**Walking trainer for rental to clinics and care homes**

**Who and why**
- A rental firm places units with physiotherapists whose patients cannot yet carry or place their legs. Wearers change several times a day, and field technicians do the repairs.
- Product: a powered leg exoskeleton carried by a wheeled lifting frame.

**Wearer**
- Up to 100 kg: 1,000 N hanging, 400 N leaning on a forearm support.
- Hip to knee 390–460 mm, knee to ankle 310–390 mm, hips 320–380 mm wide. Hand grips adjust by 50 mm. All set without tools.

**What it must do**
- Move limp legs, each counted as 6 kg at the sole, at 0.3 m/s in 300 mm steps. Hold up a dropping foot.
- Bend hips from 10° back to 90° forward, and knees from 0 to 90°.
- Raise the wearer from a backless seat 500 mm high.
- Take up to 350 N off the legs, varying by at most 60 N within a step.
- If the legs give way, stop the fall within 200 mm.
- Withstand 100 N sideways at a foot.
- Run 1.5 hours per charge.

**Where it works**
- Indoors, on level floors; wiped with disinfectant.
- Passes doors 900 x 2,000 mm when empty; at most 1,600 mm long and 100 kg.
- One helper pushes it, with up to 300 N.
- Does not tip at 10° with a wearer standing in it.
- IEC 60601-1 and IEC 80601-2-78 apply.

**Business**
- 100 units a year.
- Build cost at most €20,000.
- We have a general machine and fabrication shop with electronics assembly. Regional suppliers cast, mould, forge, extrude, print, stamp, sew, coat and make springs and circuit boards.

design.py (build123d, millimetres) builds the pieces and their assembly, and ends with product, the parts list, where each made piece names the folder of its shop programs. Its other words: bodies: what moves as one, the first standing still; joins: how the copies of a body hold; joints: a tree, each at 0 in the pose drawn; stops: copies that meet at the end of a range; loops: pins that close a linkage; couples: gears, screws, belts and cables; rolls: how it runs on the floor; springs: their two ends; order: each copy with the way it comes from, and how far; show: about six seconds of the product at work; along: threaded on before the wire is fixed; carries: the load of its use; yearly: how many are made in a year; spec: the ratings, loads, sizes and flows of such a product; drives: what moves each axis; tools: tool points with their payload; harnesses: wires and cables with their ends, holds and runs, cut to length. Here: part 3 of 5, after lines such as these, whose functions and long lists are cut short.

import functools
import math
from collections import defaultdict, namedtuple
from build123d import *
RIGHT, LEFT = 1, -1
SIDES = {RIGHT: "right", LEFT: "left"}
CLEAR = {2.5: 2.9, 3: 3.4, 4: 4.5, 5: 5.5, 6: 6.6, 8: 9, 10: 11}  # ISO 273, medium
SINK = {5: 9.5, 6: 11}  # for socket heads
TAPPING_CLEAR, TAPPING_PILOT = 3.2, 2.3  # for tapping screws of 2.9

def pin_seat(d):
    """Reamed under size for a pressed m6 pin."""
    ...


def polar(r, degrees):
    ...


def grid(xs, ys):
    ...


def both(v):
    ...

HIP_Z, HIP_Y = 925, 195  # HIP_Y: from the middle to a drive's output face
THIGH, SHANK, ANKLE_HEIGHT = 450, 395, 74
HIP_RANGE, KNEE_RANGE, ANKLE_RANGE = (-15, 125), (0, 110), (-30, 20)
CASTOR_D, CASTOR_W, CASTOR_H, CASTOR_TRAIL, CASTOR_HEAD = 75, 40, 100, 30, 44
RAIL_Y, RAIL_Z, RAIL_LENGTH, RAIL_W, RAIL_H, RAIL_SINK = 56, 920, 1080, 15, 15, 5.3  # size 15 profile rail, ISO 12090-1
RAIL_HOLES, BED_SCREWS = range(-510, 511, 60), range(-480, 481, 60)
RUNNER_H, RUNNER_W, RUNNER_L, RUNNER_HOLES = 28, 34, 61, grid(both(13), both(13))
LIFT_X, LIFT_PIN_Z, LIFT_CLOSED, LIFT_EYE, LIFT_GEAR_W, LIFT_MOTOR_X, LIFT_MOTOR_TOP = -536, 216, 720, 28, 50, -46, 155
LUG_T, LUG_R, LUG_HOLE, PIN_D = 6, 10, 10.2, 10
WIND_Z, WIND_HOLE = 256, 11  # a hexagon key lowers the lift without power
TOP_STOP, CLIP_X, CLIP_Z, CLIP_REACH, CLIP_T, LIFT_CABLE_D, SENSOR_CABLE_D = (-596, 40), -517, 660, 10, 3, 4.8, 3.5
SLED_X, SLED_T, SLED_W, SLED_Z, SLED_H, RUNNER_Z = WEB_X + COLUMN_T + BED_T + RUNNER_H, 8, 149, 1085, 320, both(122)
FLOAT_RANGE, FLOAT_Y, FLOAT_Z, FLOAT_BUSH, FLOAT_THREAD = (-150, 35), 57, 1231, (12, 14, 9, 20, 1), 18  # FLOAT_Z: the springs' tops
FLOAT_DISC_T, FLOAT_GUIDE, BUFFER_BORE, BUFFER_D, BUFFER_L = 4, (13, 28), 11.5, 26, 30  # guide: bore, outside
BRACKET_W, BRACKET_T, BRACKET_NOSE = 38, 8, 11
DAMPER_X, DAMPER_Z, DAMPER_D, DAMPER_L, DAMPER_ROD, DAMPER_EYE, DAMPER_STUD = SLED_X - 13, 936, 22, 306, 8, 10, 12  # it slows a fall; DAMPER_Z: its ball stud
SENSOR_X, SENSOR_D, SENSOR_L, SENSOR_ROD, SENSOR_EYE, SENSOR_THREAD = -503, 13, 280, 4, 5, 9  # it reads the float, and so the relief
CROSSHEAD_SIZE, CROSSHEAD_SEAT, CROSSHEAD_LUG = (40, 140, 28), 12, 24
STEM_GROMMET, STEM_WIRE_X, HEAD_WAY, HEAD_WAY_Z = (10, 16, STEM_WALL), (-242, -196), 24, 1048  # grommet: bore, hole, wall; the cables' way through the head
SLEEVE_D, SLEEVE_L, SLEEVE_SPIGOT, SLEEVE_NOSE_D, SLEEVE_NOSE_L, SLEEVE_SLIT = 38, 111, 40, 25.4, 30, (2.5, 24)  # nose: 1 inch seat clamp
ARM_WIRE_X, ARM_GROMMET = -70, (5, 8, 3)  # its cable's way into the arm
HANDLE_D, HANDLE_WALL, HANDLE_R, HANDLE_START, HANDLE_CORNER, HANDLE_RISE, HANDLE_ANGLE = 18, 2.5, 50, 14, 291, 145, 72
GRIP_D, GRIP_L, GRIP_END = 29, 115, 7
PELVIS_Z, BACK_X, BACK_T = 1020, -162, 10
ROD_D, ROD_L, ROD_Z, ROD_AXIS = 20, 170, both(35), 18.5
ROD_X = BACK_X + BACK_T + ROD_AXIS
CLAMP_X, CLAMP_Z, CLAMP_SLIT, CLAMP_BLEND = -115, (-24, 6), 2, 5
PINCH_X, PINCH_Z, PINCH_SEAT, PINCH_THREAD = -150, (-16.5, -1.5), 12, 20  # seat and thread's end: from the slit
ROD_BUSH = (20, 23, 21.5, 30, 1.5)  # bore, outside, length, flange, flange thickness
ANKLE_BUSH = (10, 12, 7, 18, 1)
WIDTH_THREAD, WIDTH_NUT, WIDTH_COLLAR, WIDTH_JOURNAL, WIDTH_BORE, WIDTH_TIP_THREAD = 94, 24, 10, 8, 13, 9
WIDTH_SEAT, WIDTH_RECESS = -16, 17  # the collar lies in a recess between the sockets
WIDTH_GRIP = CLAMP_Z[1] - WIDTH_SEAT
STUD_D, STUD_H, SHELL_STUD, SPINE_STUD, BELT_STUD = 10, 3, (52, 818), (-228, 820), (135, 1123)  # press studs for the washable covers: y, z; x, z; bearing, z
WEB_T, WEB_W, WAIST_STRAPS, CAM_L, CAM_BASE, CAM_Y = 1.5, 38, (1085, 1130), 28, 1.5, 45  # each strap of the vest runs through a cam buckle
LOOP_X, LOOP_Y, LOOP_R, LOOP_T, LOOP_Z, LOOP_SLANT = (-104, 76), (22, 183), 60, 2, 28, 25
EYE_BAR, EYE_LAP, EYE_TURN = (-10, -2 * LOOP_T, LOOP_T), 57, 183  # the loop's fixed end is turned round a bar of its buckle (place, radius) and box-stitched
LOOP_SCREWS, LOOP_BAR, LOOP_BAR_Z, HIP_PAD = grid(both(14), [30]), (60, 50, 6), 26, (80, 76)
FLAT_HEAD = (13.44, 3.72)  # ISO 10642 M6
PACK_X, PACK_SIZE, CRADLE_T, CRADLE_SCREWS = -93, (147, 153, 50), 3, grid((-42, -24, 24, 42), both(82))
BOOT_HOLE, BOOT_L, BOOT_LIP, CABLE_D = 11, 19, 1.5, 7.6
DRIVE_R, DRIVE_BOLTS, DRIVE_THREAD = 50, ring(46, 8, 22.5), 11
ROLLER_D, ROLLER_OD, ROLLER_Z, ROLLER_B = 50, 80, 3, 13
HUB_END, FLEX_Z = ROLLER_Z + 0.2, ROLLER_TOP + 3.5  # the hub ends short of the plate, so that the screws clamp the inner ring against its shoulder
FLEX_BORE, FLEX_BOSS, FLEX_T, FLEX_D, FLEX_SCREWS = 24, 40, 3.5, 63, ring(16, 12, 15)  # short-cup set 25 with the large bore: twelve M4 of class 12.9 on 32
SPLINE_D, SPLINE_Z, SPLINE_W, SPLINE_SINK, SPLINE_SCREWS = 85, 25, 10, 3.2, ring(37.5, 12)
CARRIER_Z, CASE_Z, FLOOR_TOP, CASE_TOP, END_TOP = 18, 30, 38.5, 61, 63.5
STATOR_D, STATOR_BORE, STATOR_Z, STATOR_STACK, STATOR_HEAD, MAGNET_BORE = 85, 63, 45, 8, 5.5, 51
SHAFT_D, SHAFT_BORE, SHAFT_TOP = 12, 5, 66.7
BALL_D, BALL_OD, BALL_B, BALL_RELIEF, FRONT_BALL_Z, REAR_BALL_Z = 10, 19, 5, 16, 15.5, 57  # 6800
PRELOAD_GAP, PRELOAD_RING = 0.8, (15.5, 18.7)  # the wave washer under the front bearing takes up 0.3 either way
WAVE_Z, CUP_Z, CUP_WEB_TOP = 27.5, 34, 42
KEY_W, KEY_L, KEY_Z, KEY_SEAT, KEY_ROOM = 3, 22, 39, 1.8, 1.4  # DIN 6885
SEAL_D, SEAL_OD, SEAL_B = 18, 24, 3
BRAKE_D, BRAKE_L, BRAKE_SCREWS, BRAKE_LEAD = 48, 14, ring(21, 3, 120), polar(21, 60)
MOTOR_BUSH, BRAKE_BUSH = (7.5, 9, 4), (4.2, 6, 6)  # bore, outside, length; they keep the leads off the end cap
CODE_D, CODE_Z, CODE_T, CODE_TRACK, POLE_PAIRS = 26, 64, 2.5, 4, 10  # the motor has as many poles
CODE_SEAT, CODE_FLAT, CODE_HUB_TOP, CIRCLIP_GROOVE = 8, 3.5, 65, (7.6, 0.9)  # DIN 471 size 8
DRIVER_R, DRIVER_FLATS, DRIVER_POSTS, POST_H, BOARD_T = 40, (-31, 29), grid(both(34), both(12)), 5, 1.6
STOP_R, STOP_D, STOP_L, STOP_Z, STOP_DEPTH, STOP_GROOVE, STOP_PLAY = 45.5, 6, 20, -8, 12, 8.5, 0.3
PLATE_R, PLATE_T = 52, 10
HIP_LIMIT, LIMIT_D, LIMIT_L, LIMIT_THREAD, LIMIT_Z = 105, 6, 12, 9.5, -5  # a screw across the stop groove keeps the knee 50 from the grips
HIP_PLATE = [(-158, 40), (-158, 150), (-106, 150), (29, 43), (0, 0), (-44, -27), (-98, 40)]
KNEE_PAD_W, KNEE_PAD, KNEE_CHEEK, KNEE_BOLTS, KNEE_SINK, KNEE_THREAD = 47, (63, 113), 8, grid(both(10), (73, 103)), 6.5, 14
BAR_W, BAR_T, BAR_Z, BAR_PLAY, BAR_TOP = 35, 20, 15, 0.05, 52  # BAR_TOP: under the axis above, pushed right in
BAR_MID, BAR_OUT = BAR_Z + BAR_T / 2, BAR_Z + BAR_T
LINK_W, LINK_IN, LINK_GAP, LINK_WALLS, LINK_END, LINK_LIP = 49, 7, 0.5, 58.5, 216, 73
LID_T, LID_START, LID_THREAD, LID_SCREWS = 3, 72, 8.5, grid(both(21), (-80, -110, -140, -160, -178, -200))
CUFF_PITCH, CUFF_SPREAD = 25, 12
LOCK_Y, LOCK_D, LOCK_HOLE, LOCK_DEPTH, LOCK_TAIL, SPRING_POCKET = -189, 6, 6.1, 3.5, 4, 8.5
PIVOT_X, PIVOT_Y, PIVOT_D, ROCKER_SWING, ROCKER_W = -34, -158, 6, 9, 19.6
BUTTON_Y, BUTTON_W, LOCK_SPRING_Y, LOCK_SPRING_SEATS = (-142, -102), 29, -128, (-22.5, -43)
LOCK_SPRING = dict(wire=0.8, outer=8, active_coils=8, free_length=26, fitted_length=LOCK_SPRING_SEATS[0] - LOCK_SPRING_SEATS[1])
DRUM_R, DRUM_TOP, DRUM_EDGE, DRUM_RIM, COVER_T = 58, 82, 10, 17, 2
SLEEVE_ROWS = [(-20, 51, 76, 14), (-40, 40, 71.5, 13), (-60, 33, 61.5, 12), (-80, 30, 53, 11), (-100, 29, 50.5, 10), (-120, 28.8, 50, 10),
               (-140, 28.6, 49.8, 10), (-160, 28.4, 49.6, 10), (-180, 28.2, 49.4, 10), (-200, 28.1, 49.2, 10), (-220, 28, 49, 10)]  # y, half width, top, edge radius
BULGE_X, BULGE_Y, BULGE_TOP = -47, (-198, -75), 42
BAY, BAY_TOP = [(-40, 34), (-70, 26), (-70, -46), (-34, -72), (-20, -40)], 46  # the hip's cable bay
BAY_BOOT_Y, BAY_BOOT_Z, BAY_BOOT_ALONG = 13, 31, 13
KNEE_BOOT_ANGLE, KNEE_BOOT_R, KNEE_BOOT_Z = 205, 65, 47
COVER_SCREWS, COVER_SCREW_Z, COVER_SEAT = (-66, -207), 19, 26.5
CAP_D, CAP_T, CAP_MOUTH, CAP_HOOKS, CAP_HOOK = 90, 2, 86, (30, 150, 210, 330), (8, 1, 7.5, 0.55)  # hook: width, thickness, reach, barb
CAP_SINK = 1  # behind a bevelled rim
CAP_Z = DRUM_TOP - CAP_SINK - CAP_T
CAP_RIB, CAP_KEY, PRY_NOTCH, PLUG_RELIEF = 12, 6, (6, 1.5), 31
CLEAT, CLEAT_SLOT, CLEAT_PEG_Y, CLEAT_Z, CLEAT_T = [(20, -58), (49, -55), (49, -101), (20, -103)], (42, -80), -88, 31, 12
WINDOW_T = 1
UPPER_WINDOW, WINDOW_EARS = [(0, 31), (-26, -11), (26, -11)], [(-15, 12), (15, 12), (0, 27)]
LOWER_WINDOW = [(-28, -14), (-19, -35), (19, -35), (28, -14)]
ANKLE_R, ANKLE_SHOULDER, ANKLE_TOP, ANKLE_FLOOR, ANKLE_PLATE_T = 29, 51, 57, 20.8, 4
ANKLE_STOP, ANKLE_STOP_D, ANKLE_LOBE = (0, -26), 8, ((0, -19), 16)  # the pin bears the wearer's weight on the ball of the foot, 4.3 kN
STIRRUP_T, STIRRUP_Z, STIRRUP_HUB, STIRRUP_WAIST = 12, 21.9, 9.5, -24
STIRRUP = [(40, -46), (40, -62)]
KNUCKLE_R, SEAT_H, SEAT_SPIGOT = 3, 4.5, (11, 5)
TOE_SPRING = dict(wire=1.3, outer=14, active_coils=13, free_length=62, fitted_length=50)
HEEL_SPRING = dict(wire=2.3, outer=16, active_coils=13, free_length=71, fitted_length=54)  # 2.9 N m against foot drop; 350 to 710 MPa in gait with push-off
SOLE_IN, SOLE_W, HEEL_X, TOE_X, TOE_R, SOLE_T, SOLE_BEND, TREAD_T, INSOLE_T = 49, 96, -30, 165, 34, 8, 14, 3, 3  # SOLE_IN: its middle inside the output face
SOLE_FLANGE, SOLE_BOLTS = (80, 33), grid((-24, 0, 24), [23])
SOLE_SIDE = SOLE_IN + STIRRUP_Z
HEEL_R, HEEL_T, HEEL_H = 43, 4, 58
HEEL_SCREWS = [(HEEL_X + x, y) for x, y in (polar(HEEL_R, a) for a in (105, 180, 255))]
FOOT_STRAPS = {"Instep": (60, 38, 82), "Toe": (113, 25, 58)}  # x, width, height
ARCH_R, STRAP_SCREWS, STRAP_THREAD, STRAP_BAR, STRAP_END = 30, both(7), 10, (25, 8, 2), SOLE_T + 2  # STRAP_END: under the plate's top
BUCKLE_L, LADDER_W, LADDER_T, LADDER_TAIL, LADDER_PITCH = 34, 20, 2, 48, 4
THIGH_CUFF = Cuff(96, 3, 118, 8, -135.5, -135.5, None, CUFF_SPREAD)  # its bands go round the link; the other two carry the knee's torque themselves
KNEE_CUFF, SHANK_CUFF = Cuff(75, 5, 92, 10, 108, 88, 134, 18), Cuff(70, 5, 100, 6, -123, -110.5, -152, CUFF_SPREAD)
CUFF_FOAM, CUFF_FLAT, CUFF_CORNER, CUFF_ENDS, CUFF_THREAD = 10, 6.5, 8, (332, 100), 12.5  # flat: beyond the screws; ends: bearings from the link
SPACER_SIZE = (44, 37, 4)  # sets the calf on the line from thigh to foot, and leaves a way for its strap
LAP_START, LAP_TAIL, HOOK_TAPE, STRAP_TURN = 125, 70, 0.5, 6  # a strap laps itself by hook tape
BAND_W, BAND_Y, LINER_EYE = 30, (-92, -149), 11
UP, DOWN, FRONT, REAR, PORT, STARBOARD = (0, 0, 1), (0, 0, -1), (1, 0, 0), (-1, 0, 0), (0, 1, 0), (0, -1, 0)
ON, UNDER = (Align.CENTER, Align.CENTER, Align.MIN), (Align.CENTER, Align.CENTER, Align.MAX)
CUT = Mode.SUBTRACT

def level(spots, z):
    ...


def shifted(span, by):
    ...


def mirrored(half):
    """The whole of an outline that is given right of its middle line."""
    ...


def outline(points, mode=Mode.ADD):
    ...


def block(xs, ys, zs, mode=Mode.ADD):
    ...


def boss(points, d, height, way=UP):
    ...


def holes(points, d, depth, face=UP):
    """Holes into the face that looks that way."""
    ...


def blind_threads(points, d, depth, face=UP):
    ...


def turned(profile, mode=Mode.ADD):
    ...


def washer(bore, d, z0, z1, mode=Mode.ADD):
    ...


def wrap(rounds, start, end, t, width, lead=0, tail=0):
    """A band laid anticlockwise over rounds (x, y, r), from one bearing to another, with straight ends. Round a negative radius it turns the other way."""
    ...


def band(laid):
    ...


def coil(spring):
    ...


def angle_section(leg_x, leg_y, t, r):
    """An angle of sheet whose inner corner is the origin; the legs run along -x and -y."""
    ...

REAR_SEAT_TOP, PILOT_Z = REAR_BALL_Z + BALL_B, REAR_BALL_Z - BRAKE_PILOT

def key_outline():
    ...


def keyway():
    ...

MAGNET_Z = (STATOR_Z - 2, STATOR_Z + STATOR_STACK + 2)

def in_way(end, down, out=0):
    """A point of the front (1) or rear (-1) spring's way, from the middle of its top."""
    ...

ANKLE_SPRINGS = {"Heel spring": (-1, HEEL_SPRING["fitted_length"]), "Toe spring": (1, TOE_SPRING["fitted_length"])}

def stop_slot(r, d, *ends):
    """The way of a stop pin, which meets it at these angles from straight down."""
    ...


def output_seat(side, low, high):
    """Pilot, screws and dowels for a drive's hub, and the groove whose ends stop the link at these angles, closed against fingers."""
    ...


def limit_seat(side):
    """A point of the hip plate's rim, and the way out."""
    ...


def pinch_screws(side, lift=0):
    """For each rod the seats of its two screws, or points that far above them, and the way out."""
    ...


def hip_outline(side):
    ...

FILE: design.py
def hip_plate(side):
    rim, way = limit_seat(side)
    x, y, (inner, outer), rear = side * ROD_X, PELVIS_Z - HIP_Z, CLAMP_Z, HIP_PLATE[0][0] - 1
    with BuildPart() as plate:
        with BuildSketch(Plane.XZ) as edge:
            outline([(side * a, z) for a, z in ((rear, inner), (CLAMP_X, inner), (CLAMP_X, -PLATE_T), (2 * PLATE_R, -PLATE_T), (2 * PLATE_R, 0), (CLAMP_X, 0), (CLAMP_X, outer), (rear, outer))])
            fillet([v for v in edge.vertices() if abs(v.X - side * CLAMP_X) < 1 and inner + 1 < v.Y < outer - 1], CLAMP_BLEND)
        extrude(amount=2 * y, both=True)
        extrude(hip_outline(side), outer - inner, both=True, mode=Mode.INTERSECT)
        output_seat(side, *HIP_RANGE)
        blind_threads([rim], 5, LIMIT_L + LIMIT_THREAD + 1.5, way)
        holes([rim], LIMIT_D + 0.1, LIMIT_L, way)
        holes(level(LOOP_SCREWS, 0), 6, PLATE_T)
        holes([(x, y + z, outer) for z in ROD_Z], ROD_D, outer - inner)
        for z in ROD_Z:
            block((side * rear, x), shifted(both(CLAMP_SLIT / 2), -y - z), CLAMP_Z, CUT)
        for seats, out in pinch_screws(side):
            holes(seats, SINK[6], PINCH_SEAT, -Vector(out))
            holes(seats, CLEAR[6], PINCH_SEAT, out)
            blind_threads(seats, 6, PINCH_SEAT + PINCH_THREAD, out)
        holes([(x, y, outer)], WIDTH_JOURNAL, WIDTH_GRIP)
        holes([(x, y, inner)], WIDTH_RECESS, WIDTH_SEAT - inner, DOWN)
    return plate.part


def make_hip_plate_right():
    return hip_plate(RIGHT)


def make_hip_plate_left():
    return hip_plate(LEFT)


def knee_plate(side):
    with BuildPart() as plate:
        with BuildSketch() as plan:
            Circle(PLATE_R)
            Rectangle(KNEE_PAD_W, KNEE_PAD[1], align=(Align.CENTER, Align.MIN))
            fillet(plan.vertices().filter_by_position(Axis.Y, KNEE_PAD_W / 2, DRIVE_R), 20)
        extrude(amount=-PLATE_T)
        block(both(KNEE_PAD_W / 2), KNEE_PAD, (0, BAR_Z + KNEE_CHEEK))
        block(both(BAR_W / 2 + 0.03), KNEE_PAD, (BAR_Z, BAR_OUT), CUT)
        output_seat(side, -KNEE_RANGE[1], -KNEE_RANGE[0])
        blind_threads(level(KNEE_BOLTS, BAR_Z), 6, KNEE_THREAD)
        blind_threads([(x, KNEE_CUFF.screws + y, -PLATE_T) for y, x in cuff_screws(KNEE_CUFF)], 5, CUFF_THREAD, DOWN)
    return plate.part


def make_knee_plate_right():
    return knee_plate(RIGHT)


def make_knee_plate_left():
    return knee_plate(LEFT)


def make_lock_rocker():
    """The blue button and its fork; z = 0 is the bar's middle. Its heel meets the link when the pin is drawn."""
    swing = math.radians(ROCKER_SWING)
    heel = PIVOT_X + (-LINK_W / 2 - PIVOT_X - (BUTTON_Y[1] - PIVOT_Y) * math.sin(swing)) / math.cos(swing)
    tip = LOCK_Y - 4
    with BuildPart() as rocker:
        block((BULGE_X, BULGE_X + 8), BUTTON_Y, both(BUTTON_W / 2))
        fillet(rocker.edges().group_by(Axis.X)[0], 3)
        with BuildSketch():
            outline([(heel, BUTTON_Y[1]), (BULGE_X + 5, BUTTON_Y[1]), (BULGE_X + 5, BUTTON_Y[0]), (PIVOT_X - 6, PIVOT_Y), (PIVOT_X - 4.5, tip), (PIVOT_X + 4.5, tip), (PIVOT_X + 6, PIVOT_Y)])
        extrude(amount=ROCKER_W / 2, both=True)
        block(both(LINK_W), (tip, LOCK_Y + LOCK_D - 1), both(LOCK_D / 2 + 0.4), CUT)
        with BuildSketch():
            with Locations((PIVOT_X, tip)):
                SlotCenterToCenter(10, 2.8, rotation=90)
        extrude(amount=ROCKER_W, both=True, mode=CUT)
        holes([(PIVOT_X, PIVOT_Y, ROCKER_W / 2)], PIVOT_D + 0.3, ROCKER_W)
        holes([(LOCK_SPRING_SEATS[0], LOCK_SPRING_Y, 0)], LOCK_SPRING["outer"] + 2, LOCK_SPRING["fitted_length"], FRONT)
    return rocker.part


LOCK_PIN_L = -PIVOT_X + LOCK_TAIL - BAR_W / 2 + LOCK_DEPTH
LOCK_PIN = [(0, 0), (LOCK_D / 2 - 0.025, 0, 0.5), (LOCK_D / 2 - 0.025, LOCK_PIN_L, 0.5), (0, LOCK_PIN_L)]


def make_lock_pin():
    with BuildPart() as pin:
        turned(LOCK_PIN)
        holes([(LOCK_D / 2, 0, LOCK_PIN_L - LOCK_TAIL)], pin_seat(2.5), LOCK_D, FRONT)
    return pin.part


PIVOT_L = BAR_T + 2 * BAR_PLAY
PIVOT = [(0, -1.5), (4.5, -1.5, 0.4), (4.5, 0), (PIVOT_D / 2, 0), (PIVOT_D / 2, PIVOT_L, 0.3), (0, PIVOT_L)]


def make_rocker_pivot():
    with BuildPart() as pivot:
        turned(PIVOT)
        blind_threads([(0, 0, PIVOT_L)], 3, LID_THREAD)
    return pivot.part


def make_lock_spring():
    return coil(LOCK_SPRING)


# ---------------------------------------------------------------- Covers

def rounded_prism(points, low, top, corner, edge, inset):
    with BuildPart() as prism:
        with BuildSketch(Plane.XY.offset(low)) as plan:
            outline(points)
            fillet(plan.vertices(), corner)
            if inset:
                offset(amount=-inset)
        extrude(amount=top - inset - low)
        fillet(prism.edges().group_by(Axis.Z)[-1], edge - inset)
    return prism.part


def knee_boot():
    """Where the cable enters a shank: a point of the outer face, and the way out."""
    return (*polar(KNEE_BOOT_R, KNEE_BOOT_ANGLE), KNEE_BOOT_Z), (*polar(1, KNEE_BOOT_ANGLE), 0)


def hip_boots():
    """Where the cables enter and leave a thigh."""
    along = (Vector(BAY[3]) - Vector(BAY[2])).normalized()
    lower = Vector(BAY[2]) + along * BAY_BOOT_ALONG
    return [((BAY[1][0], BAY_BOOT_Y, BAY_BOOT_Z), REAR), ((lower.X, lower.Y, BAY_BOOT_Z), (along.Y, -along.X, 0))]


@functools.cache
def cover_body(hip, inset):
    """Drum, flowing sleeve and lock bulge; with an inset, the room inside them."""
    low = -inset
    with BuildPart() as body:
        with Locations(Location((0, 0, low), (0, 0, 90))):
            Cylinder(DRUM_R - inset, DRUM_TOP - inset - low, align=ON)
        fillet(body.edges().group_by(Axis.Z)[-1], DRUM_EDGE - inset)
        for y, half, top, edge in SLEEVE_ROWS:
            with BuildSketch(Plane.XZ.offset(-y)) as section:
                outline(mirrored([(half - inset, low + 1), (half - inset, top - inset)]))
                fillet(section.vertices().group_by(Axis.Y)[-1], edge - inset)
        loft()
        add(rounded_prism([(0, BULGE_Y[1] + 12), (BULGE_X, BULGE_Y[1]), (BULGE_X, BULGE_Y[0]), (0, BULGE_Y[0])], low + 0.5, BULGE_TOP, 7, 6, inset))
        if hip:
            add(rounded_prism(BAY, low + 1.5, BAY_TOP, 8, 7, inset))
        else:
            boss([(0, 0, KNEE_BOOT_Z)], 21 - 2 * inset, KNEE_BOOT_R - inset, knee_boot()[1])
    return body.part


def cover_screws():
    return [((COVER_SEAT, y, COVER_SCREW_Z), FRONT) for y in COVER_SCREWS] + [((-COVER_SEAT, COVER_SCREWS[1], COVER_SCREW_Z), REAR)]

@functools.cache
def link_cover(hip):
    ledge, mouth = CAP_Z, CAP_D / 2 + 0.3
    with BuildPart() as cover:
        add(cover_body(hip, 0))
        add(cover_body(hip, COVER_T), mode=CUT)
        with BuildSketch(Plane.YZ):  # the rim steps out round the drum
            outline([(-LINK_END - 10, -10), (-LINK_END - 10, DRUM_TOP), (-LINK_END, DRUM_TOP), (-LINK_END, LINK_IN), (BULGE_Y[1] - 8, LINK_IN), (-DRUM_R, DRUM_RIM), (2 * DRUM_R, DRUM_RIM), (2 * DRUM_R, -10)])
        extrude(amount=2 * DRUM_R, both=True, mode=CUT)
        washer(CAP_MOUTH, CAP_D + 7, ledge - 2, DRUM_TOP - 1)
        with Locations((0, 0, ledge)):
            with PolarLocations(CAP_MOUTH / 2 + 1, 2, CAP_HOOKS[0]):
                Box(2, CAP_RIB, CAP_HOOK[2] - 0.1, align=UNDER)
            with PolarLocations(CAP_MOUTH / 2 + 1, 2, CAP_HOOKS[1]):
                Box(2, CAP_RIB, CAP_HOOK[2] - 0.1, align=UNDER)
        turned([(0, ledge), (mouth, ledge), (mouth, DRUM_TOP - CAP_SINK), (mouth + 4 * CAP_SINK, DRUM_TOP + CAP_SINK), (0, DRUM_TOP + CAP_SINK)], CUT)
        block(both(CAP_KEY / 2 + 0.2), (0, CAP_D / 2), (ledge - 2, ledge), CUT)
        block((-CAP_D / 2 - PRY_NOTCH[1], 0), both(PRY_NOTCH[0] / 2), (ledge - 0.8, DRUM_TOP), CUT)
        block(both(PLUG_RELIEF / 2), (-CAP_D / 2 - 3.5, 0), (ledge - 3, ledge - 1), CUT)
        block((BULGE_X - 1, BULGE_X + 8), (BUTTON_Y[0] - 1, BUTTON_Y[1] + 2), (0, BULGE_TOP - COVER_T - 0.1), CUT)
        for (x, y, z), way in cover_screws():
            boss([(way[0] * (LINK_W / 2 + 0.05), y, z)], 10, 3 if y < BULGE_Y[0] else 6, way)
            holes([(x + 10 * way[0], y, z)], 6.4, 10, way)
            holes([(x, y, z)], CLEAR[3], 3, way)
        for point, way in hip_boots() if hip else [knee_boot()]:
            holes([point], BOOT_HOLE, COVER_T + 1, way)
    return cover.part


def left_hand(part, about=Plane.YZ):
    with BuildPart() as other:
        add(part.mirror(about))
    return other.part


def make_thigh_cover_right():
    return link_cover(True)


def make_thigh_cover_left():
    return left_hand(link_cover(True))


def make_shank_cover_right():
    return link_cover(False)


def make_shank_cover_left():
    return left_hand(link_cover(False))


def make_strap_cleat():
    """On the shank's front edge; the cuff strap's tail is tucked through it, and buttoned on its peg."""
    with BuildPart() as cleat:
        with BuildSketch(Plane.XY.offset(CLEAT_Z)) as plan:
            outline(CLEAT)
            fillet(plan.vertices(), 3)
            with Locations(CLEAT_SLOT):
                SlotOverall(22, 3, rotation=90, mode=CUT)
        extrude(amount=CLEAT_T / 2, both=True)
        for out, d, height in ((0, 4, 7), (7, 7, 3)):
            boss([(CLEAT[1][0] + out, CLEAT_PEG_Y, CLEAT_Z)], d, height, FRONT)
        add(cover_body(False, 0), mode=CUT)
    return cleat.part


def window(points, ears=()):
    with BuildSketch() as pane:
        outline(points)
        fillet(pane.vertices(), 1.5)
        if ears:
            with Locations(*ears):
                Circle(4)
    return pane.sketch


LAMP_HOLES = [(0, 2), (0, -24)]


def make_drive_cap():
    """Clips into the cover, keyed at the top, and prises off at the notch behind; the driver's lamps shine through its smoked windows."""
    width, t, reach, barb = CAP_HOOK
    r = CAP_MOUTH / 2 - 0.3
    with BuildPart() as cap:
        turned([(0, 0), (CAP_D / 2, 0), (CAP_D / 2, CAP_T, 1), (0, CAP_T)])
        block(both(CAP_KEY / 2), (r - t, CAP_D / 2 - 0.3), (-2, 0))
        for angle in CAP_HOOKS:
            with BuildSketch(Plane.XZ.rotated((0, 0, angle))):
                outline([(r - t, 0), (r, 0), (r, -reach), (CAP_MOUTH / 2 + barb / 2, -reach), (CAP_MOUTH / 2 + barb, -reach - barb / 2), (r - 0.2, -reach - 3), (r - t, -reach - 3)])
            extrude(amount=width / 2, both=True)
        with BuildSketch(Plane.XY.offset(CAP_T)):
            add([window(UPPER_WINDOW, WINDOW_EARS), window(LOWER_WINDOW)])
            offset(amount=0.3)
        extrude(amount=-WINDOW_T, mode=CUT)
        holes(level(LAMP_HOLES, CAP_T), 14, CAP_T)
    return cap.part


def make_upper_window():
    with BuildPart() as pane:
        extrude(window(UPPER_WINDOW, WINDOW_EARS), WINDOW_T)
    return pane.part


def make_lower_window():
    with BuildPart() as pane:
        extrude(window(LOWER_WINDOW), WINDOW_T)
    return pane.part


# ---------------------------------------------------------------- Ankle and foot

def make_stirrup():
    with BuildPart() as stirrup:
        with BuildSketch() as plan:
            with BuildLine():
                CenterArc((0, 0), STIRRUP_HUB, 0, 180)
                for end, length in ANKLE_SPRINGS.values():
                    x, y = in_way(end, length + SEAT_H)
                    hub, inner, outer = end * STIRRUP_HUB, x - end * KNUCKLE_R, x + end * KNUCKLE_R
                    Line((hub, 0), (hub, y))
                    CenterArc(((hub + inner) / 2, y), abs(inner - hub) / 2, 180, 180)
                    CenterArc((x, y), KNUCKLE_R, 0, 180)
                    Polyline((outer, y), (outer, STIRRUP_WAIST), *[(end * a, b) for a, b in STIRRUP])
                Line(*mirrored(STIRRUP[-1:]))
            make_face()
            fillet(plan.vertices().filter_by_position(Axis.Y, -ANKLE_HEIGHT, STIRRUP_WAIST + 1), 8)
        extrude(amount=STIRRUP_T)
        extrude(stop_slot(-ANKLE_STOP[1], ANKLE_STOP_D, -ANKLE_RANGE[0], -ANKLE_RANGE[1]), STIRRUP_T, UP, mode=CUT)
        holes([(0, 0, STIRRUP_T)], ANKLE_BUSH[1], STIRRUP_T)
        holes([(x, z - ANKLE_HEIGHT, STIRRUP_T) for x, z in SOLE_BOLTS], 6, STIRRUP_T)
    return stirrup.part


def make_spring_seat():
    """Rides on a knuckle, whose axis is y, and keeps the spring's end square."""
    (d, height), r = SEAT_SPIGOT, HEEL_SPRING["outer"] / 2
    with BuildPart() as seat:
        turned([(0, 1), (r, 1, 1), (r, SEAT_H), (d / 2, SEAT_H), (d / 2, SEAT_H + height, 1), (0, SEAT_H + height)])
        holes([(0, r, 0)], 2 * KNUCKLE_R, 2 * r, PORT)
    return seat.part


def pin_profile(grip):
    return [(0, -2), (7.5, -2, 0.6), (7.5, 0), (PIN_D / 2 - 0.02, 0), (PIN_D / 2 - 0.02, grip + 3.5, 0.6), (0, grip + 3.5)]


CLIP_GROOVE = (8, 1.3)  # DIN 6799 size 8
ANKLE_GRIP, LIFT_GRIP, CROSSHEAD_GRIP = BAR_T + ANKLE_PLATE_T + 0.1, LIFT_EYE + 0.2, LIFT_X - DAMPER_X + (CROSSHEAD_SIZE[0] + DAMPER_EYE) / 2 + 0.2


def clip_pin(grip):
    with BuildPart() as pin:
        turned(pin_profile(grip))
        washer(CLIP_GROOVE[0], 2 * PIN_D, grip, grip + CLIP_GROOVE[1], CUT)
    return pin.part


def make_ankle_pin():
    return clip_pin(ANKLE_GRIP)


def make_lift_pin():
    return clip_pin(LIFT_GRIP)


def make_crosshead_pin():
    return clip_pin(CROSSHEAD_GRIP)


def make_toe_spring():
    return coil(TOE_SPRING)


def make_heel_spring():
    return coil(HEEL_SPRING)


def sole_outline(inset=0):
    with BuildSketch() as plan:
        outline([(HEEL_X, inset - SOLE_W / 2), (TOE_X - inset, inset - SOLE_W / 2), (TOE_X - inset, SOLE_W / 2 - inset), (HEEL_X, SOLE_W / 2 - inset)])
        fillet(plan.vertices().group_by(Axis.X)[-1], TOE_R - inset)
        with Locations((HEEL_X, 0)):
            Circle(SOLE_W / 2 - inset)
    return plan.sketch


def binding_screws(side):
    """In the plate's edges, with the way out: inboard for the straps, outboard for the ladders."""
    return [([(x + dx, edge * SOLE_W / 2, -SOLE_T / 2) for x, _, _ in FOOT_STRAPS.values() for dx in spread], (0, edge, 0)) for edge, spread in ((side, STRAP_SCREWS), (-side, [0]))]


def sole_corner(side):
    return Plane(origin=(0, -side * (SOLE_SIDE - SOLE_T), 0), x_dir=(0, -side, 0), z_dir=(side, 0, 0))


def make_foot_plate_left():
    """The shoe stands on z = 0, under the ankle axis."""
    with BuildPart() as plate:
        extrude(sole_corner(LEFT) * angle_section(SOLE_W / 4, SOLE_FLANGE[1], SOLE_T, SOLE_BEND), SOLE_FLANGE[0] / 2, both=True)
        extrude(sole_outline(), -SOLE_T)
        holes([(x, SOLE_SIDE, z) for x, z in SOLE_BOLTS], CLEAR[6], SOLE_T, PORT)
        for points, way in binding_screws(LEFT):
            blind_threads(points, 4, STRAP_THREAD, way)
        holes(level(HEEL_SCREWS, 0), TAPPING_CLEAR, SOLE_T)
    return plate.part


def make_foot_plate_right():
    return left_hand(make_foot_plate_left(), Plane.XZ)


def make_tread():
    with BuildPart() as tread:
        with BuildSketch():
            add(sole_outline())
            with Locations(*HEEL_SCREWS):
                Circle(6, mode=CUT)
        extrude(amount=TREAD_T)
    return tread.part


def make_heel_cup():
    with BuildPart() as cup:
        with Locations((HEEL_X, 0)):
            Cylinder(HEEL_R + HEEL_T, HEEL_H, align=ON)
            Cylinder(HEEL_R, HEEL_H, align=ON, mode=CUT)
        with BuildSketch(Plane.XZ):
            outline([(HEEL_X, 0), (HEEL_X, HEEL_H / 2), (HEEL_X - HEEL_R / 2, HEEL_H), (TOE_X, HEEL_H), (TOE_X, 0)])
        extrude(amount=SOLE_W, both=True, mode=CUT)
        with BuildSketch(Plane.YZ):
            with Locations((0, HEEL_H / 2)):
                SlotOverall(1.4 * HEEL_R, 20)
        extrude(amount=-SOLE_W, mode=CUT)
        boss(level(HEEL_SCREWS, 0), 7, 12)
        holes(level(HEEL_SCREWS, 0), TAPPING_PILOT, 10, DOWN)
    return cup.part


def half_arch(height, t, width, past):
    """From the plate's edge over the shoe, and that far past its middle; y is up."""
    return wrap([(SOLE_W / 2 - ARCH_R, height - ARCH_R, ARCH_R)], 0, 90, t, width, lead=height - ARCH_R + STRAP_END, tail=SOLE_W / 2 - ARCH_R + past)


def foot_strap(name):
    """Carries the ratchet buckle at its end."""
    _, width, height = FOOT_STRAPS[name]
    return half_arch(height, WEB_T, width, BUCKLE_L / 2)


STRAP_EYES = [(SOLE_W / 2, -SOLE_T / 2, z) for z in STRAP_SCREWS]


def eyed_strap(name):
    with BuildPart() as strap:
        add(band(foot_strap(name)))
        holes(STRAP_EYES, CLEAR[4], WEB_T, REAR)
    return strap.part


def ladder(name):
    """Toothed; it runs through the buckle, and its tail is free."""
    height = FOOT_STRAPS[name][2] + WEB_T + LADDER_T
    with BuildPart() as strap:
        add(band(half_arch(height, LADDER_T, LADDER_W, LADDER_TAIL)))
        holes([(SOLE_W / 2, -SOLE_T / 2, 0)], CLEAR[4], LADDER_T, REAR)
        with BuildSketch():
            with Locations(*grid(range(2 * LADDER_PITCH - LADDER_TAIL, BUCKLE_L // 2, LADDER_PITCH), [height + LADDER_T])):
                outline([(0, 0), (0, -1), (1 - LADDER_PITCH, 0)])
        extrude(amount=LADDER_W / 2 - 2, both=True, mode=CUT)
    return strap.part


def make_instep_ladder():
    return ladder("Instep")


def make_toe_ladder():
    return ladder("Toe")


def make_strap_bar():
    """Clamps a strap's end to the foot plate's edge."""
    length, width, t = STRAP_BAR
    with BuildPart() as bar:
        with BuildSketch():
            RectangleRounded(length, width, 2)
        extrude(amount=t)
        holes(level(grid(STRAP_SCREWS, [0]), t), CLEAR[4], t)
    return bar.part


def make_instep_strap():
    return eyed_strap("Instep")


def make_toe_strap():
    return eyed_strap("Toe")


# ---------------------------------------------------------------- Cuffs: z along the limb, x toward the link, y forward

def cuff_rounds(cuff, grow):
    """The rear and the front arc; the flat between them lies on the link."""
    return [(abs(y), y, cuff.r - abs(y) + grow) for y in shifted(both(cuff.spread + CUFF_FLAT), cuff.lead)]


def cuff_band(cuff):
    return wrap(cuff_rounds(cuff, 0), *CUFF_ENDS, cuff.t, cuff.height)


def cuff_screws(cuff):
    """Along the link and across it, from their middle."""
    return grid(both(CUFF_PITCH / 2), both(cuff.spread))


def cuff_eyes(cuff):
    """Four for the right leg, four for the left."""
    return sorted({(cuff.r, across - cuff.lead, side * (cuff.screws - cuff.y + along)) for side in SIDES for along, across in cuff_screws(cuff)})


def cuff_shell(cuff):
    with BuildPart() as shell:
        add(band(cuff_band(cuff)))
        fillet([e for e in shell.edges().filter_by(GeomType.LINE) if e.length < 2 * cuff.t], CUFF_CORNER)
        holes(cuff_eyes(cuff), CLEAR[5], cuff.t, REAR)
    return shell.part


def cuff_liner(cuff):
    return wrap(cuff_rounds(cuff, -CUFF_FOAM), *CUFF_ENDS, CUFF_FOAM, cuff.height)


def lined(cuff):
    with BuildPart() as liner:
        add(band(cuff_liner(cuff)))
        holes(cuff_eyes(cuff), LINER_EYE, CUFF_FOAM, FRONT)
    return liner.part


def shell_tips(cuff):
    """The rounds over which a strap leaves the shell's rear and front edge."""
    return [(*(c + d for c, d in zip(centre, polar(r - STRAP_TURN + 0.3, bearing))), STRAP_TURN) for (*centre, r), bearing in zip(cuff_rounds(cuff, cuff.t), CUFF_ENDS)]


def limb_ring(cuff, rounds, width, tail):
    """Right round the limb and these rounds, and on over its own start."""
    limb = cuff.r - CUFF_FOAM
    rounds = [(0, 0, limb), *rounds, cuff_rounds(cuff, cuff.t)[1], shell_tips(cuff)[1], (0, 0, limb + WEB_T + HOOK_TAPE)]
    *_, start, sweep = wrap(rounds, LAP_START, 0, WEB_T, width).arcs[0]
    return wrap(rounds, start, start + sweep, WEB_T, width, tail=tail)


def cuff_strap(cuff):
    return limb_ring(cuff, [shell_tips(cuff)[0], cuff_rounds(cuff, cuff.t)[0]], WEB_W, LAP_TAIL / 2)


def thigh_band():
    """Round the thigh and the link's sleeve together."""
    x, y = THIGH_CUFF.r + THIGH_CUFF.t - LINK_IN, -THIGH_CUFF.lead
    _, half, top, edge = SLEEVE_ROWS[3]
    corners = [(x + BULGE_TOP - 6, y + BULGE_X + 6, 6.6), (x + top - edge, y - half + edge, edge + 1), (x + top - edge, y + half - edge, edge + 1)]
    return limb_ring(THIGH_CUFF, corners, BAND_W, LAP_TAIL)


def make_thigh_cuff():
    return cuff_shell(THIGH_CUFF)


def make_knee_cuff():
    return cuff_shell(KNEE_CUFF)


def make_shank_cuff():
    return cuff_shell(SHANK_CUFF)


def make_cuff_spacer():
    length, width, t = SPACER_SIZE
    with BuildPart() as spacer:
        with BuildSketch():
            RectangleRounded(length, width, 2)
        extrude(amount=t)
        holes(level(cuff_screws(SHANK_CUFF), t), CLEAR[5], t)
    return spacer.part


def make_thigh_liner():
    return lined(THIGH_CUFF)


def make_knee_liner():
    return lined(KNEE_CUFF)


def make_shank_liner():
    return lined(SHANK_CUFF)


def make_thigh_band():
    return band(thigh_band())


def make_knee_strap():
    return band(cuff_strap(KNEE_CUFF))


def make_shank_strap():
    return band(cuff_strap(SHANK_CUFF))


# ---------------------------------------------------------------- Bought parts

SOCKET_HEADS = {2.5: (4.5, 2), 3: (5.5, 2.5), 4: (7, 3), 5: (8.5, 4), 6: (10, 5), 8: (13, 6), 10: (16, 8)}  # ISO 4762: head, key
BUTTON_HEADS = {2.5: (4.7, 1.5), 3: (5.7, 2), 4: (7.6, 2.5), 5: (9.5, 3), 6: (10.5, 4), 8: (14, 5)}  # ISO 7380


def hex_socket(z, key, depth):
    with BuildSketch(Plane.XY.offset(z)) as socket:
        RegularPolygon(key / 2, 6, major_radius=False)
    extrude(socket.sketch, -depth, mode=CUT)


def make_screw(d, length):
    head, key = SOCKET_HEADS[d]
    with BuildPart() as screw:
        turned([(0, -length), (d / 2, -length, d / 10), (d / 2, 0), (head / 2, 0), (head / 2, d, d / 10), (0, d)])
        hex_socket(d, key, 0.55 * d)
    return screw.part


def make_button_screw(d, length):
    (head, key), high = BUTTON_HEADS[d], 0.55 * d
    with BuildPart() as screw:
        turned([(0, -length), (d / 2, -length, d / 10), (d / 2, 0), (head / 2, 0), (head / 2, 0.2 * high), (0.41 * head, 0.65 * high), (0.26 * head, high), (0, high)])
        hex_socket(high, key, 0.6 * high)
    return screw.part


def make_countersunk_screw(d, length):
    head, high = FLAT_HEAD
    with BuildPart() as screw:
        turned([(0, -length), (d / 2, -length, d / 10), (d / 2, -high), (head / 2, 0), (0, 0)])
        hex_socket(0, BUTTON_HEADS[d][1], 0.7 * high)
    return screw.part


def make_tapping_screw(d, length):
    with BuildPart() as screw:
        turned([(0, -length), (d / 10, -length), (d / 2, 0.8 * d - length), (d / 2, 0), (0.95 * d, 0), (0.95 * d, 0.83 * d, d / 3), (0, 0.83 * d)])
        with Locations((0, 0, 0.83 * d)):
            Box(d, d / 5, d, mode=CUT)
            Box(d / 5, d, d, mode=CUT)
    return screw.part


def make_dowel(d, length):
    with BuildPart() as pin:
        turned([(0, 0), (d / 2, 0, d / 10), (d / 2, length, d / 10), (0, length)])
    return pin.part


def make_stop_pin():
    return make_dowel(STOP_D, STOP_L)


def make_ankle_stop_pin():
    r, tip = ANKLE_STOP_D / 2, -BAR_T - ANKLE_PLATE_T
    with BuildPart() as pin:
        turned([(0, tip), (r, tip, 0.8), (r, 0), (7, 0), (7, 3, 1), (0, 3)])
    return pin.part


def make_limit_screw():
    tip = -LIMIT_L - LIMIT_THREAD
    with BuildPart() as screw:
        turned([(0, tip), (2.5, tip, 0.5), (2.5, -LIMIT_L), (LIMIT_D / 2, -LIMIT_L), (LIMIT_D / 2, 0), (5, 0), (5, 4.5, 0.5), (0, 4.5)])
        hex_socket(4.5, 3, 2.5)
    return screw.part


def plain_ring(bore, d, z0, z1):
    with BuildPart() as part:
        washer(bore, d, z0, z1)
    return part.part


def make_washer():
    return plain_ring(4.3, 12, 0, 1)


def make_insert():
    return plain_ring(5, 6, -8, 0)


def lead_bush(bore, d, length):
    return plain_ring(bore, d, -length, 0)


def make_motor_lead_bush():
    return lead_bush(*MOTOR_BUSH)


def make_brake_lead_bush():
    return lead_bush(*BRAKE_BUSH)


def make_e_clip():
    with BuildPart() as clip:
        washer(CLIP_GROOVE[0], 16, 0, 1)
        block((0, 8), both(3.3), (0, 1), CUT)
    return clip.part


def flanged_bush(bore, d, length, flange, t):
    with BuildPart() as bush:
        turned([(bore / 2 + 0.01, t - length), (d / 2, t - length, 0.3), (d / 2, 0), (flange / 2, 0), (flange / 2, t), (bore / 2 + 0.01, t)])
    return bush.part


def make_rod_bush():
    return flanged_bush(*ROD_BUSH)


def make_ankle_bush():
    return flanged_bush(*ANKLE_BUSH)


def make_float_bush():
    return flanged_bush(*FLOAT_BUSH)


def make_output_bearing_outer():
    """The lip at each face seals the reducer's grease in."""
    half = [(35.9, ROLLER_B / 2), (32.4, 3), (32.4, 1.3), (31.93, 1), (31.93, 0.5), (32.4, 0), (ROLLER_OD / 2, 0, 0.6)]
    with BuildPart() as race:
        turned(half + [(r, ROLLER_B - z, *edge) for r, z, *edge in half[:0:-1]])
    return race.part


def make_output_bearing_inner():
    with BuildPart() as race:
        turned([(ROLLER_D / 2, 0, 0.6), (31.9, 0), (31.9, 3), (32.2, 3), (35.7, ROLLER_B / 2), (32.2, 10), (31.9, 10), (31.9, ROLLER_B), (ROLLER_D / 2, ROLLER_B, 0.6)])
    return race.part


def make_shaft_bearing_outer():
    with BuildPart() as race:
        turned([(6.65, 0), (BALL_OD / 2, 0, 0.3), (BALL_OD / 2, BALL_B, 0.3), (6.65, BALL_B), (6.65, 3.3), (5.85, BALL_B / 2), (6.65, 1.7)])
    return race.part


def make_shaft_bearing_inner():
    with BuildPart() as race:
        turned([(BALL_D / 2, 0), (6.45, 0), (6.45, 1.87), (5.82, BALL_B / 2), (6.45, 3.13), (6.45, BALL_B), (BALL_D / 2, BALL_B)])
    return race.part


def make_circular_spline():
    top = SPLINE_Z + SPLINE_W
    with BuildPart() as spline:
        turned([(FLEX_D / 2 + 0.3, SPLINE_Z), (SPLINE_D / 2, SPLINE_Z, 0.5), (SPLINE_D / 2, top, 0.5), (FLEX_D / 2 + 0.3, top)])
        holes(level(SPLINE_SCREWS, top), CLEAR[3], SPLINE_W)
        holes(level(SPLINE_SCREWS, top), 6, SPLINE_SINK)
    return spline.part


def make_flexspline():
    r, top = FLEX_D / 2, CUP_Z + 0.5
    with BuildPart() as cup:
        turned([(FLEX_BORE / 2, FLEX_Z, 0.4), (FLEX_BOSS / 2, FLEX_Z), (FLEX_BOSS / 2, FLEX_Z + 1), (r, FLEX_Z + 1, 1.5), (r, top), (r - 0.8, top), (r - 0.8, FLEX_Z + 1.7, 1.1),
                (FLEX_BOSS / 2, FLEX_Z + 1.7), (FLEX_BOSS / 2, FLEX_Z + FLEX_T), (FLEX_BORE / 2, FLEX_Z + FLEX_T)])
        holes(level(FLEX_SCREWS, FLEX_Z + FLEX_T), CLEAR[4], FLEX_T)
    return cup.part


def make_wave_generator():
    with BuildPart() as cam:
        turned([(SHAFT_D / 2, WAVE_Z, 0.4), (FLEX_D / 2 - 1, WAVE_Z, 0.4), (FLEX_D / 2 - 1, CUP_Z, 0.4), (SHAFT_D / 2, CUP_Z)])
        washer(FLEX_D - 14, FLEX_D - 7, CUP_Z - 1.5, CUP_Z, CUT)  # between the races of its thin bearing
        keyway()
    return cam.part


def make_motor_stator():
    mid = (STATOR_D + STATOR_BORE) / 4 - 1
    with BuildPart() as stator:
        with BuildSketch(Plane.XY.offset(STATOR_Z - STATOR_HEAD)):
            with PolarLocations(mid, 18, 8):
                RectangleRounded(7, 10, 2)
        extrude(amount=STATOR_STACK + 2 * STATOR_HEAD)
        turned([(STATOR_BORE / 2, STATOR_Z), (STATOR_D / 2, STATOR_Z, 0.3), (STATOR_D / 2, STATOR_Z + STATOR_STACK), (STATOR_BORE / 2, STATOR_Z + STATOR_STACK)])
    return stator.part


def make_motor_rotor():
    with BuildPart() as rotor:
        turned([(MAGNET_BORE / 2, MAGNET_Z[0], 0.4), (STATOR_BORE / 2 - 0.6, MAGNET_Z[0]), (STATOR_BORE / 2 - 0.6, MAGNET_Z[1]), (MAGNET_BORE / 2, MAGNET_Z[1])])
        with PolarLocations(STATOR_BORE / 2, 2 * POLE_PAIRS):
            Box(6, 0.5, CASE_TOP, align=ON, mode=CUT)
    return rotor.part


def make_shaft_key():
    with BuildPart() as key:
        extrude(key_outline(), KEY_W)
    return key.part


def make_shaft_seal():
    with BuildPart() as seal:
        turned([(SEAL_D / 2, 0.6), (SEAL_D / 2 + 0.8, 0.6), (SEAL_D / 2 + 1.4, 2), (SEAL_OD / 2 - 1, 2), (SEAL_OD / 2 - 1, 0), (SEAL_OD / 2, 0), (SEAL_OD / 2, SEAL_B), (SEAL_D / 2 + 0.6, SEAL_B), (SEAL_D / 2, 1.2)])
    return seal.part


BRAKE_Z = REAR_BALL_Z - BRAKE_L


def make_brake_body():
    """Coil, armature and end plate; the disc runs in the gap between the last two."""
    with BuildPart() as body:
        turned([(8, BRAKE_Z), (BRAKE_D / 2, BRAKE_Z), (BRAKE_D / 2, REAR_BALL_Z, 0.4), (8, REAR_BALL_Z)])
        washer(16, BRAKE_D - 10, BRAKE_Z + 1.4, BRAKE_Z + 3.6, CUT)
        holes(level(BRAKE_SCREWS, REAR_BALL_Z), 2.5, 6)
    return body.part


def make_brake_disc():
    with BuildPart() as disc:
        turned([(SHAFT_D / 2, CUP_WEB_TOP), (7.8, CUP_WEB_TOP), (7.8, REAR_BALL_Z, 1.4), (SHAFT_D / 2, REAR_BALL_Z)])
        washer(SHAFT_D, BRAKE_D - 11, BRAKE_Z + 1.5, BRAKE_Z + 3.5)
        block((0, SHAFT_D / 2 + KEY_ROOM), both(KEY_W / 2), (0, KEY_Z + KEY_L / 2 + 1), CUT)
    return disc.part


def make_code_disc():
    """Its hub seats on the rear bearing's inner ring."""
    r, track, top = CODE_SEAT / 2 + 0.02, CODE_D / 2 - CODE_TRACK, CODE_Z + CODE_T
    with BuildPart() as disc:
        turned([(r, REAR_SEAT_TOP, 0.3), (SHAFT_D / 2, REAR_SEAT_TOP), (SHAFT_D / 2, CODE_Z), (CODE_D / 2, CODE_Z), (CODE_D / 2, top), (track, top), (track, CODE_HUB_TOP), (r, CODE_HUB_TOP)])
        block((CODE_FLAT + 0.03, r + 0.5), both(2.5), (REAR_SEAT_TOP + 0.5, CODE_HUB_TOP))
    return disc.part


def make_circlip():
    with BuildPart() as clip:
        with BuildSketch():
            Circle(CIRCLIP_GROOVE[0] / 2 + 1.5)
            with Locations(*grid([5.4], both(2))):
                Circle(1.5)
                Circle(0.6, mode=CUT)
            Circle(CIRCLIP_GROOVE[0] / 2, mode=CUT)
            Rectangle(CODE_SEAT, 1.2, align=(Align.MIN, Align.CENTER), mode=CUT)
        extrude(amount=0.8)
    return clip.part


def make_wave_washer():
    return plain_ring(*PRELOAD_RING, 0, PRELOAD_GAP)


def make_sense_magnet():
    with BuildPart() as magnet:
        Cylinder(2, 2, align=ON)
    return magnet.part


def make_standoff():
    with BuildPart() as post:
        with BuildSketch():
            RegularPolygon(2, 6, major_radius=False)
        extrude(amount=POST_H)
        Cylinder(1.25, 3.5, align=UNDER)
        holes([(0, 0, POST_H)], 2.5, 4.2)
    return post.part


def make_cable_boot():
    """Grips the cable in a wall of 2 mm, whose outer face is z = 0."""
    r, low = BOOT_HOLE / 2, -COVER_T - BOOT_LIP
    with BuildPart() as boot:
        turned([(CABLE_D / 2, low), (r, low), (r + 1, -COVER_T), (r, -COVER_T), (r, 0), (r + 2, 0), (r + 2, 3), (r + 0.5, 4), (CABLE_D / 2 + 1, BOOT_L), (CABLE_D / 2, BOOT_L)])
    return boot.part


def grommet(bore, hole, wall):
    r = hole / 2
    with BuildPart() as part:
        turned([(bore / 2, -2), (r + 2, -2, 1), (r + 2, 0), (r, 0), (r, wall), (r + 1, wall), (r, wall + 2), (bore / 2, wall + 2)])
    return part.part


def make_grommet():
    return grommet(*STEM_GROMMET)


def make_arm_grommet():
    return grommet(*ARM_GROMMET)


def make_battery_pack():
    with BuildPart() as pack:
        Box(*PACK_SIZE, align=ON)
        fillet(pack.edges().filter_by(Axis.X), 6)
    return pack.part


PANEL_DEPTH = 24  # of the panel units behind their collars


def panel_unit(d, head):
    with BuildPart() as unit:
        turned([(0, -PANEL_DEPTH), (d / 2 - 1, -PANEL_DEPTH), (d / 2 - 1, -10), (d / 2, -10), (d / 2, 0), *head])
    return unit.part


def make_power_switch():
    return panel_unit(12, [(9, 0), (9, 9), (10.5, 9), (10.5, 23, 2), (0, 23)])


def make_push_button():
    return panel_unit(16, [(12, 0), (12, 11, 1.5), (8.5, 11), (8.5, 13, 1), (0, 13)])


def make_stop_button():
    return panel_unit(16, [(10, 0), (10, 5, 1), (6.5, 5), (6.5, 13), (15, 13, 1), (15, 27, 5), (0, 27)])


def make_charge_socket():
    return panel_unit(12, [(7.5, 0), (7.5, 2), (6, 2), (6, 7), (4.6, 7), (4.6, 1), (0, 1)])


def panel_nut(d):
    with BuildPart() as nut:
        with BuildSketch():
            RegularPolygon(d / 2 + 1.5, 6, major_radius=False)
            Circle(d / 2, mode=CUT)
        extrude(amount=3)
    return nut.part


def make_small_panel_nut():
    return panel_nut(12)


def make_large_panel_nut():
    return panel_nut(16)


CASTOR_AXLE = (CASTOR_TRAIL, 0, CASTOR_D / 2 - CASTOR_H)


def make_castor_head():
    with BuildPart() as head:
        turned([(0, -10), (8.5, -10), (8.5, -7.9), (6, -7.9), (6, -5), (CASTOR_HEAD / 2, -5), (CASTOR_HEAD / 2, 0, 2), (6, 0), (6, 25, 1), (0, 25)])
    return head.part


def make_castor_fork():
    (x, _, z), half = CASTOR_AXLE, CASTOR_W / 2 + 2
    with BuildPart() as fork:
        with BuildSketch(Plane.XZ):
            outline([(-15, -5.2), (20, -5.2), (x + 10, z), (x - 9, z - 4)])
            with Locations((x, z)):
                Circle(10.5)
        extrude(amount=half + 3, both=True)
        boss([(x, -half - 5.5, z)], 13, 2 * half + 11, PORT)
        block(both(CASTOR_D), both(half), (-CASTOR_H, -7.7), CUT)
        boss([(x, -half, z)], 8, 2 * half, PORT)
        washer(12.2, CASTOR_HEAD, -7.7, -5.2)
        holes([(0, 0, 0)], 12.2, 8)
        block((12, x + CASTOR_D / 2 + 12), both(half), (-22.5, -20))
    return fork.part


def make_castor_wheel():
    with BuildPart() as wheel:
        half = [(4.1, CASTOR_W / 2 + 1.8), (9, CASTOR_W / 2 + 1.8), (9, 6), (27, 6), (27, CASTOR_W / 2), (CASTOR_D / 2, CASTOR_W / 2)]
        turned(half + [(r, -z) for r, z in half[::-1]])
        fillet(wheel.edges().filter_by(GeomType.CIRCLE).group_by(SortBy.RADIUS)[-1], 5)
    return wheel.part


def rail_section(play):
    w, waist = RAIL_W / 2 + play, 5.5 + play
    with BuildSketch(Plane.XZ) as section:
        outline(mirrored([(w, 0), (w, 6.8), (waist, 8.7), (waist, 10.2), (w, 12), (w, RAIL_H + play)]))
    return section.sketch


def make_lift_rail():
    with BuildPart() as rail:
        extrude(rail_section(0), RAIL_LENGTH / 2, both=True)
        holes(level(grid([0], RAIL_HOLES), RAIL_H), CLEAR[4], RAIL_H)
        holes(level(grid([0], RAIL_HOLES), RAIL_H), 7.5, RAIL_SINK)
    return rail.part


def make_rail_runner():
    with BuildPart() as runner:
        block(both(RUNNER_W / 2), both(19.7), (4.3, RUNNER_H))
        block(both(RUNNER_W / 2 - 0.5), both(RUNNER_L / 2), (4.3, RUNNER_H - 1.2))
        extrude(rail_section(0.1), RUNNER_L, both=True, mode=CUT)
        holes(level(RUNNER_HOLES, RUNNER_H), 4, 5)
    return runner.part


def make_lift_actuator():
    """The lower pin is the origin."""
    gear, top = (18, 63), LIFT_CLOSED - 24
    with BuildPart() as housing:
        with BuildSketch(Plane.XY.offset(gear[0])):
            with Locations((LIFT_MOTOR_X / 2, 0)):
                SlotCenterToCenter(-LIFT_MOTOR_X, LIFT_GEAR_W)
        extrude(amount=gear[1] - gear[0])
        block(both(LIFT_EYE / 2), both(LIFT_EYE / 2), (0, gear[0]))
        boss([(0, -LIFT_EYE / 2, 0)], LIFT_EYE, LIFT_EYE, PORT)
        holes([(0, LIFT_EYE / 2, 0)], PIN_D + 0.1, LIFT_EYE, PORT)
        block(both(LIFT_EYE), both(LUG_T / 2 + 0.2), (-LIFT_EYE, LUG_R + 0.2), CUT)
        washer(LIFT_EYE + 0.2, 40, gear[1], top)
        boss([(LIFT_MOTOR_X, 0, gear[1])], 44, LIFT_MOTOR_TOP - gear[1])
        with BuildSketch(Plane.YZ.offset(LIFT_MOTOR_X - 15)):  # for winding by hand
            with Locations((0, WIND_Z - LIFT_PIN_Z)):
                RegularPolygon(3, 6, major_radius=False)
        extrude(amount=-15, mode=CUT)
    return housing.part

def make_lift_rod():
    """The upper pin is the origin."""
    with BuildPart() as rod:
        turned([(0, 63 - LIFT_CLOSED), (LIFT_EYE / 2, 63 - LIFT_CLOSED), (LIFT_EYE / 2, LIFT_EYE / 2, 2), (0, LIFT_EYE / 2)])
        holes([(LIFT_EYE / 2, 0, 0)], PIN_D + 0.1, LIFT_EYE, FRONT)
    return rod.part


def make_float_buffer():
    return plain_ring(BUFFER_BORE, BUFFER_D, 0, BUFFER_L)


def make_damper_tube():
    """Its eye is the origin."""
    with BuildPart() as tube:
        turned([(0, -DAMPER_L), (DAMPER_D / 2, -DAMPER_L, 2), (DAMPER_D / 2, -16, 2), (DAMPER_ROD / 2, -16), (DAMPER_ROD / 2, 0), (0, 0)])
        boss([(-DAMPER_EYE / 2, 0, 0)], 18, DAMPER_EYE, FRONT)
        holes([(DAMPER_EYE / 2, 0, 0)], PIN_D + 0.1, DAMPER_EYE, FRONT)
        holes([(0, 0, -DAMPER_L)], DAMPER_ROD + 0.1, DAMPER_L - 20, DOWN)
    return tube.part


def make_damper_rod():
    """It ends in a ball joint DIN 71802 M8, whose middle is the origin."""
    with BuildPart() as rod:
        turned([(0, -10), (10, -10, 4), (10, 8, 2), (6.5, 12), (6.5, 30, 1), (DAMPER_ROD / 2, 30), (DAMPER_ROD / 2, DAMPER_L), (0, DAMPER_L)])
        boss([(0, 0, 0)], 12, SLED_X - DAMPER_X, FRONT)
        boss([(SLED_X - DAMPER_X, 0, 0)], 8, DAMPER_STUD, FRONT)
    return rod.part


def make_float_sensor():
    """Its collar bears on z = 0."""
    with BuildPart() as body:
        turned([(0, -SENSOR_L), (SENSOR_D / 2, -SENSOR_L, 1), (SENSOR_D / 2, 0), (6, 0), (6, BRACKET_T, 0.5), (0, BRACKET_T)])
        with BuildSketch():
            RegularPolygon(7.5, 6, major_radius=False)
        extrude(amount=-5)
        holes([(0, 0, BRACKET_T)], SENSOR_ROD + 0.1, SENSOR_L - 10)
    return body.part


def make_sensor_rod():
    """Its eye is the origin."""
    with BuildPart() as rod:
        Cylinder(SENSOR_ROD / 2, SENSOR_L, align=UNDER)
        boss([(-SENSOR_EYE / 2, 0, 0)], 9, SENSOR_EYE, FRONT)
        holes([(SENSOR_EYE / 2, 0, 0)], CLEAR[4], SENSOR_EYE, FRONT)
    return rod.part


def p_clip(d):
    """Its screw is the origin; the cable runs along y."""
    with BuildPart() as clip:
        block((-5, CLIP_REACH), both(5), (0, CLIP_T))
        boss([(CLIP_REACH, -5, d / 2 + 1)], d + 2, 10, PORT)
        holes([(CLIP_REACH, 5, d / 2 + 1)], d, 10, PORT)
        holes([(0, 0, CLIP_T)], CLEAR[4], CLIP_T)
    return clip.part


def make_cable_clip():
    return p_clip(LIFT_CABLE_D)


def make_sensor_clip():
    return p_clip(SENSOR_CABLE_D)


def make_handle_clamp():
    """A slit collar with its cam lever shut; z along the handle, the lever on the +x side."""
    with BuildPart() as clamp:
        washer(SLEEVE_NOSE_D, 32, -7.5, 7.5)
        boss([(-14, 18.5, 0)], 10, 32, FRONT)
        block(both(1.5), (0, 30), both(8), CUT)
        boss([(-14, 18.5, 0)], 5, 32, FRONT)
        with BuildSketch(Plane.YZ.offset(17.5)):
            with Locations((18.5, 0)):
                Circle(7)
            with Locations((-6, 0)):
                Rectangle(50, 8)
            with Locations((-43, 0)):
                Ellipse(17, 7.5)
                Ellipse(13, 3.8, mode=CUT)
        extrude(amount=5)
    return clamp.part


def make_grip():
    """The tube's end is the origin."""
    with BuildPart() as grip:
        turned([(0, 0), (HANDLE_D / 2, 0), (HANDLE_D / 2, GRIP_END - GRIP_L), (GRIP_D / 2, GRIP_END - GRIP_L, 1), (GRIP_D / 2, GRIP_END), (0, GRIP_END)])
        fillet(grip.edges().filter_by(GeomType.CIRCLE).group_by(Axis.Z)[-1], 5)
    return grip.part


def make_cam_buckle():
    """Its base is sewn to one strap; the other runs along x, under the shut cam."""
    half = WEB_W / 2 + 1
    with BuildPart() as buckle:
        block(both(CAM_L / 2), both(half + 2), (0, 9))
        fillet(buckle.edges().filter_by(Axis.Y).group_by(Axis.Z)[-1], 4)
        block(both(CAM_L), both(half), (CAM_BASE, 9), CUT)
        with BuildSketch(Plane.XZ):
            outline([(-9, 5), (-5, CAM_BASE + 2.2), (-1, 6), (13, 7), (13, 9), (-9, 9)])
        extrude(amount=half, both=True)
    return buckle.part


def make_harness_buckle():
    """A loop's fixed end is sewn round its lower bar; the other runs along x, under a knurled bar that the load draws tight."""
    half, (eye_x, eye_z, eye_r) = WEB_W / 2 + 1, EYE_BAR
    with BuildPart() as buckle:
        block(both(CAM_L / 2), both(half + 4), (eye_z - eye_r - LOOP_T, 11.5))
        fillet(buckle.edges().filter_by(Axis.Y), 4)
        for span in ((CAM_BASE, CAM_L), (-CAM_L, 0)):
            block(both(CAM_L), both(half), span, CUT)
        boss([(x, -half, CAM_BASE + LOOP_T + 3.5) for x in (-9, 0, 9)], 7, 2 * half, PORT)
        boss([(eye_x, -half, eye_z)], 2 * eye_r, 2 * half, PORT)
    return buckle.part


def make_press_stud():
    with BuildPart() as stud:
        turned([(0, 0), (STUD_D / 2, 0), (STUD_D / 2, 1.2, 0.6), (2, 1.2), (2.4, STUD_H, 0.6), (0, STUD_H)])
    return stud.part
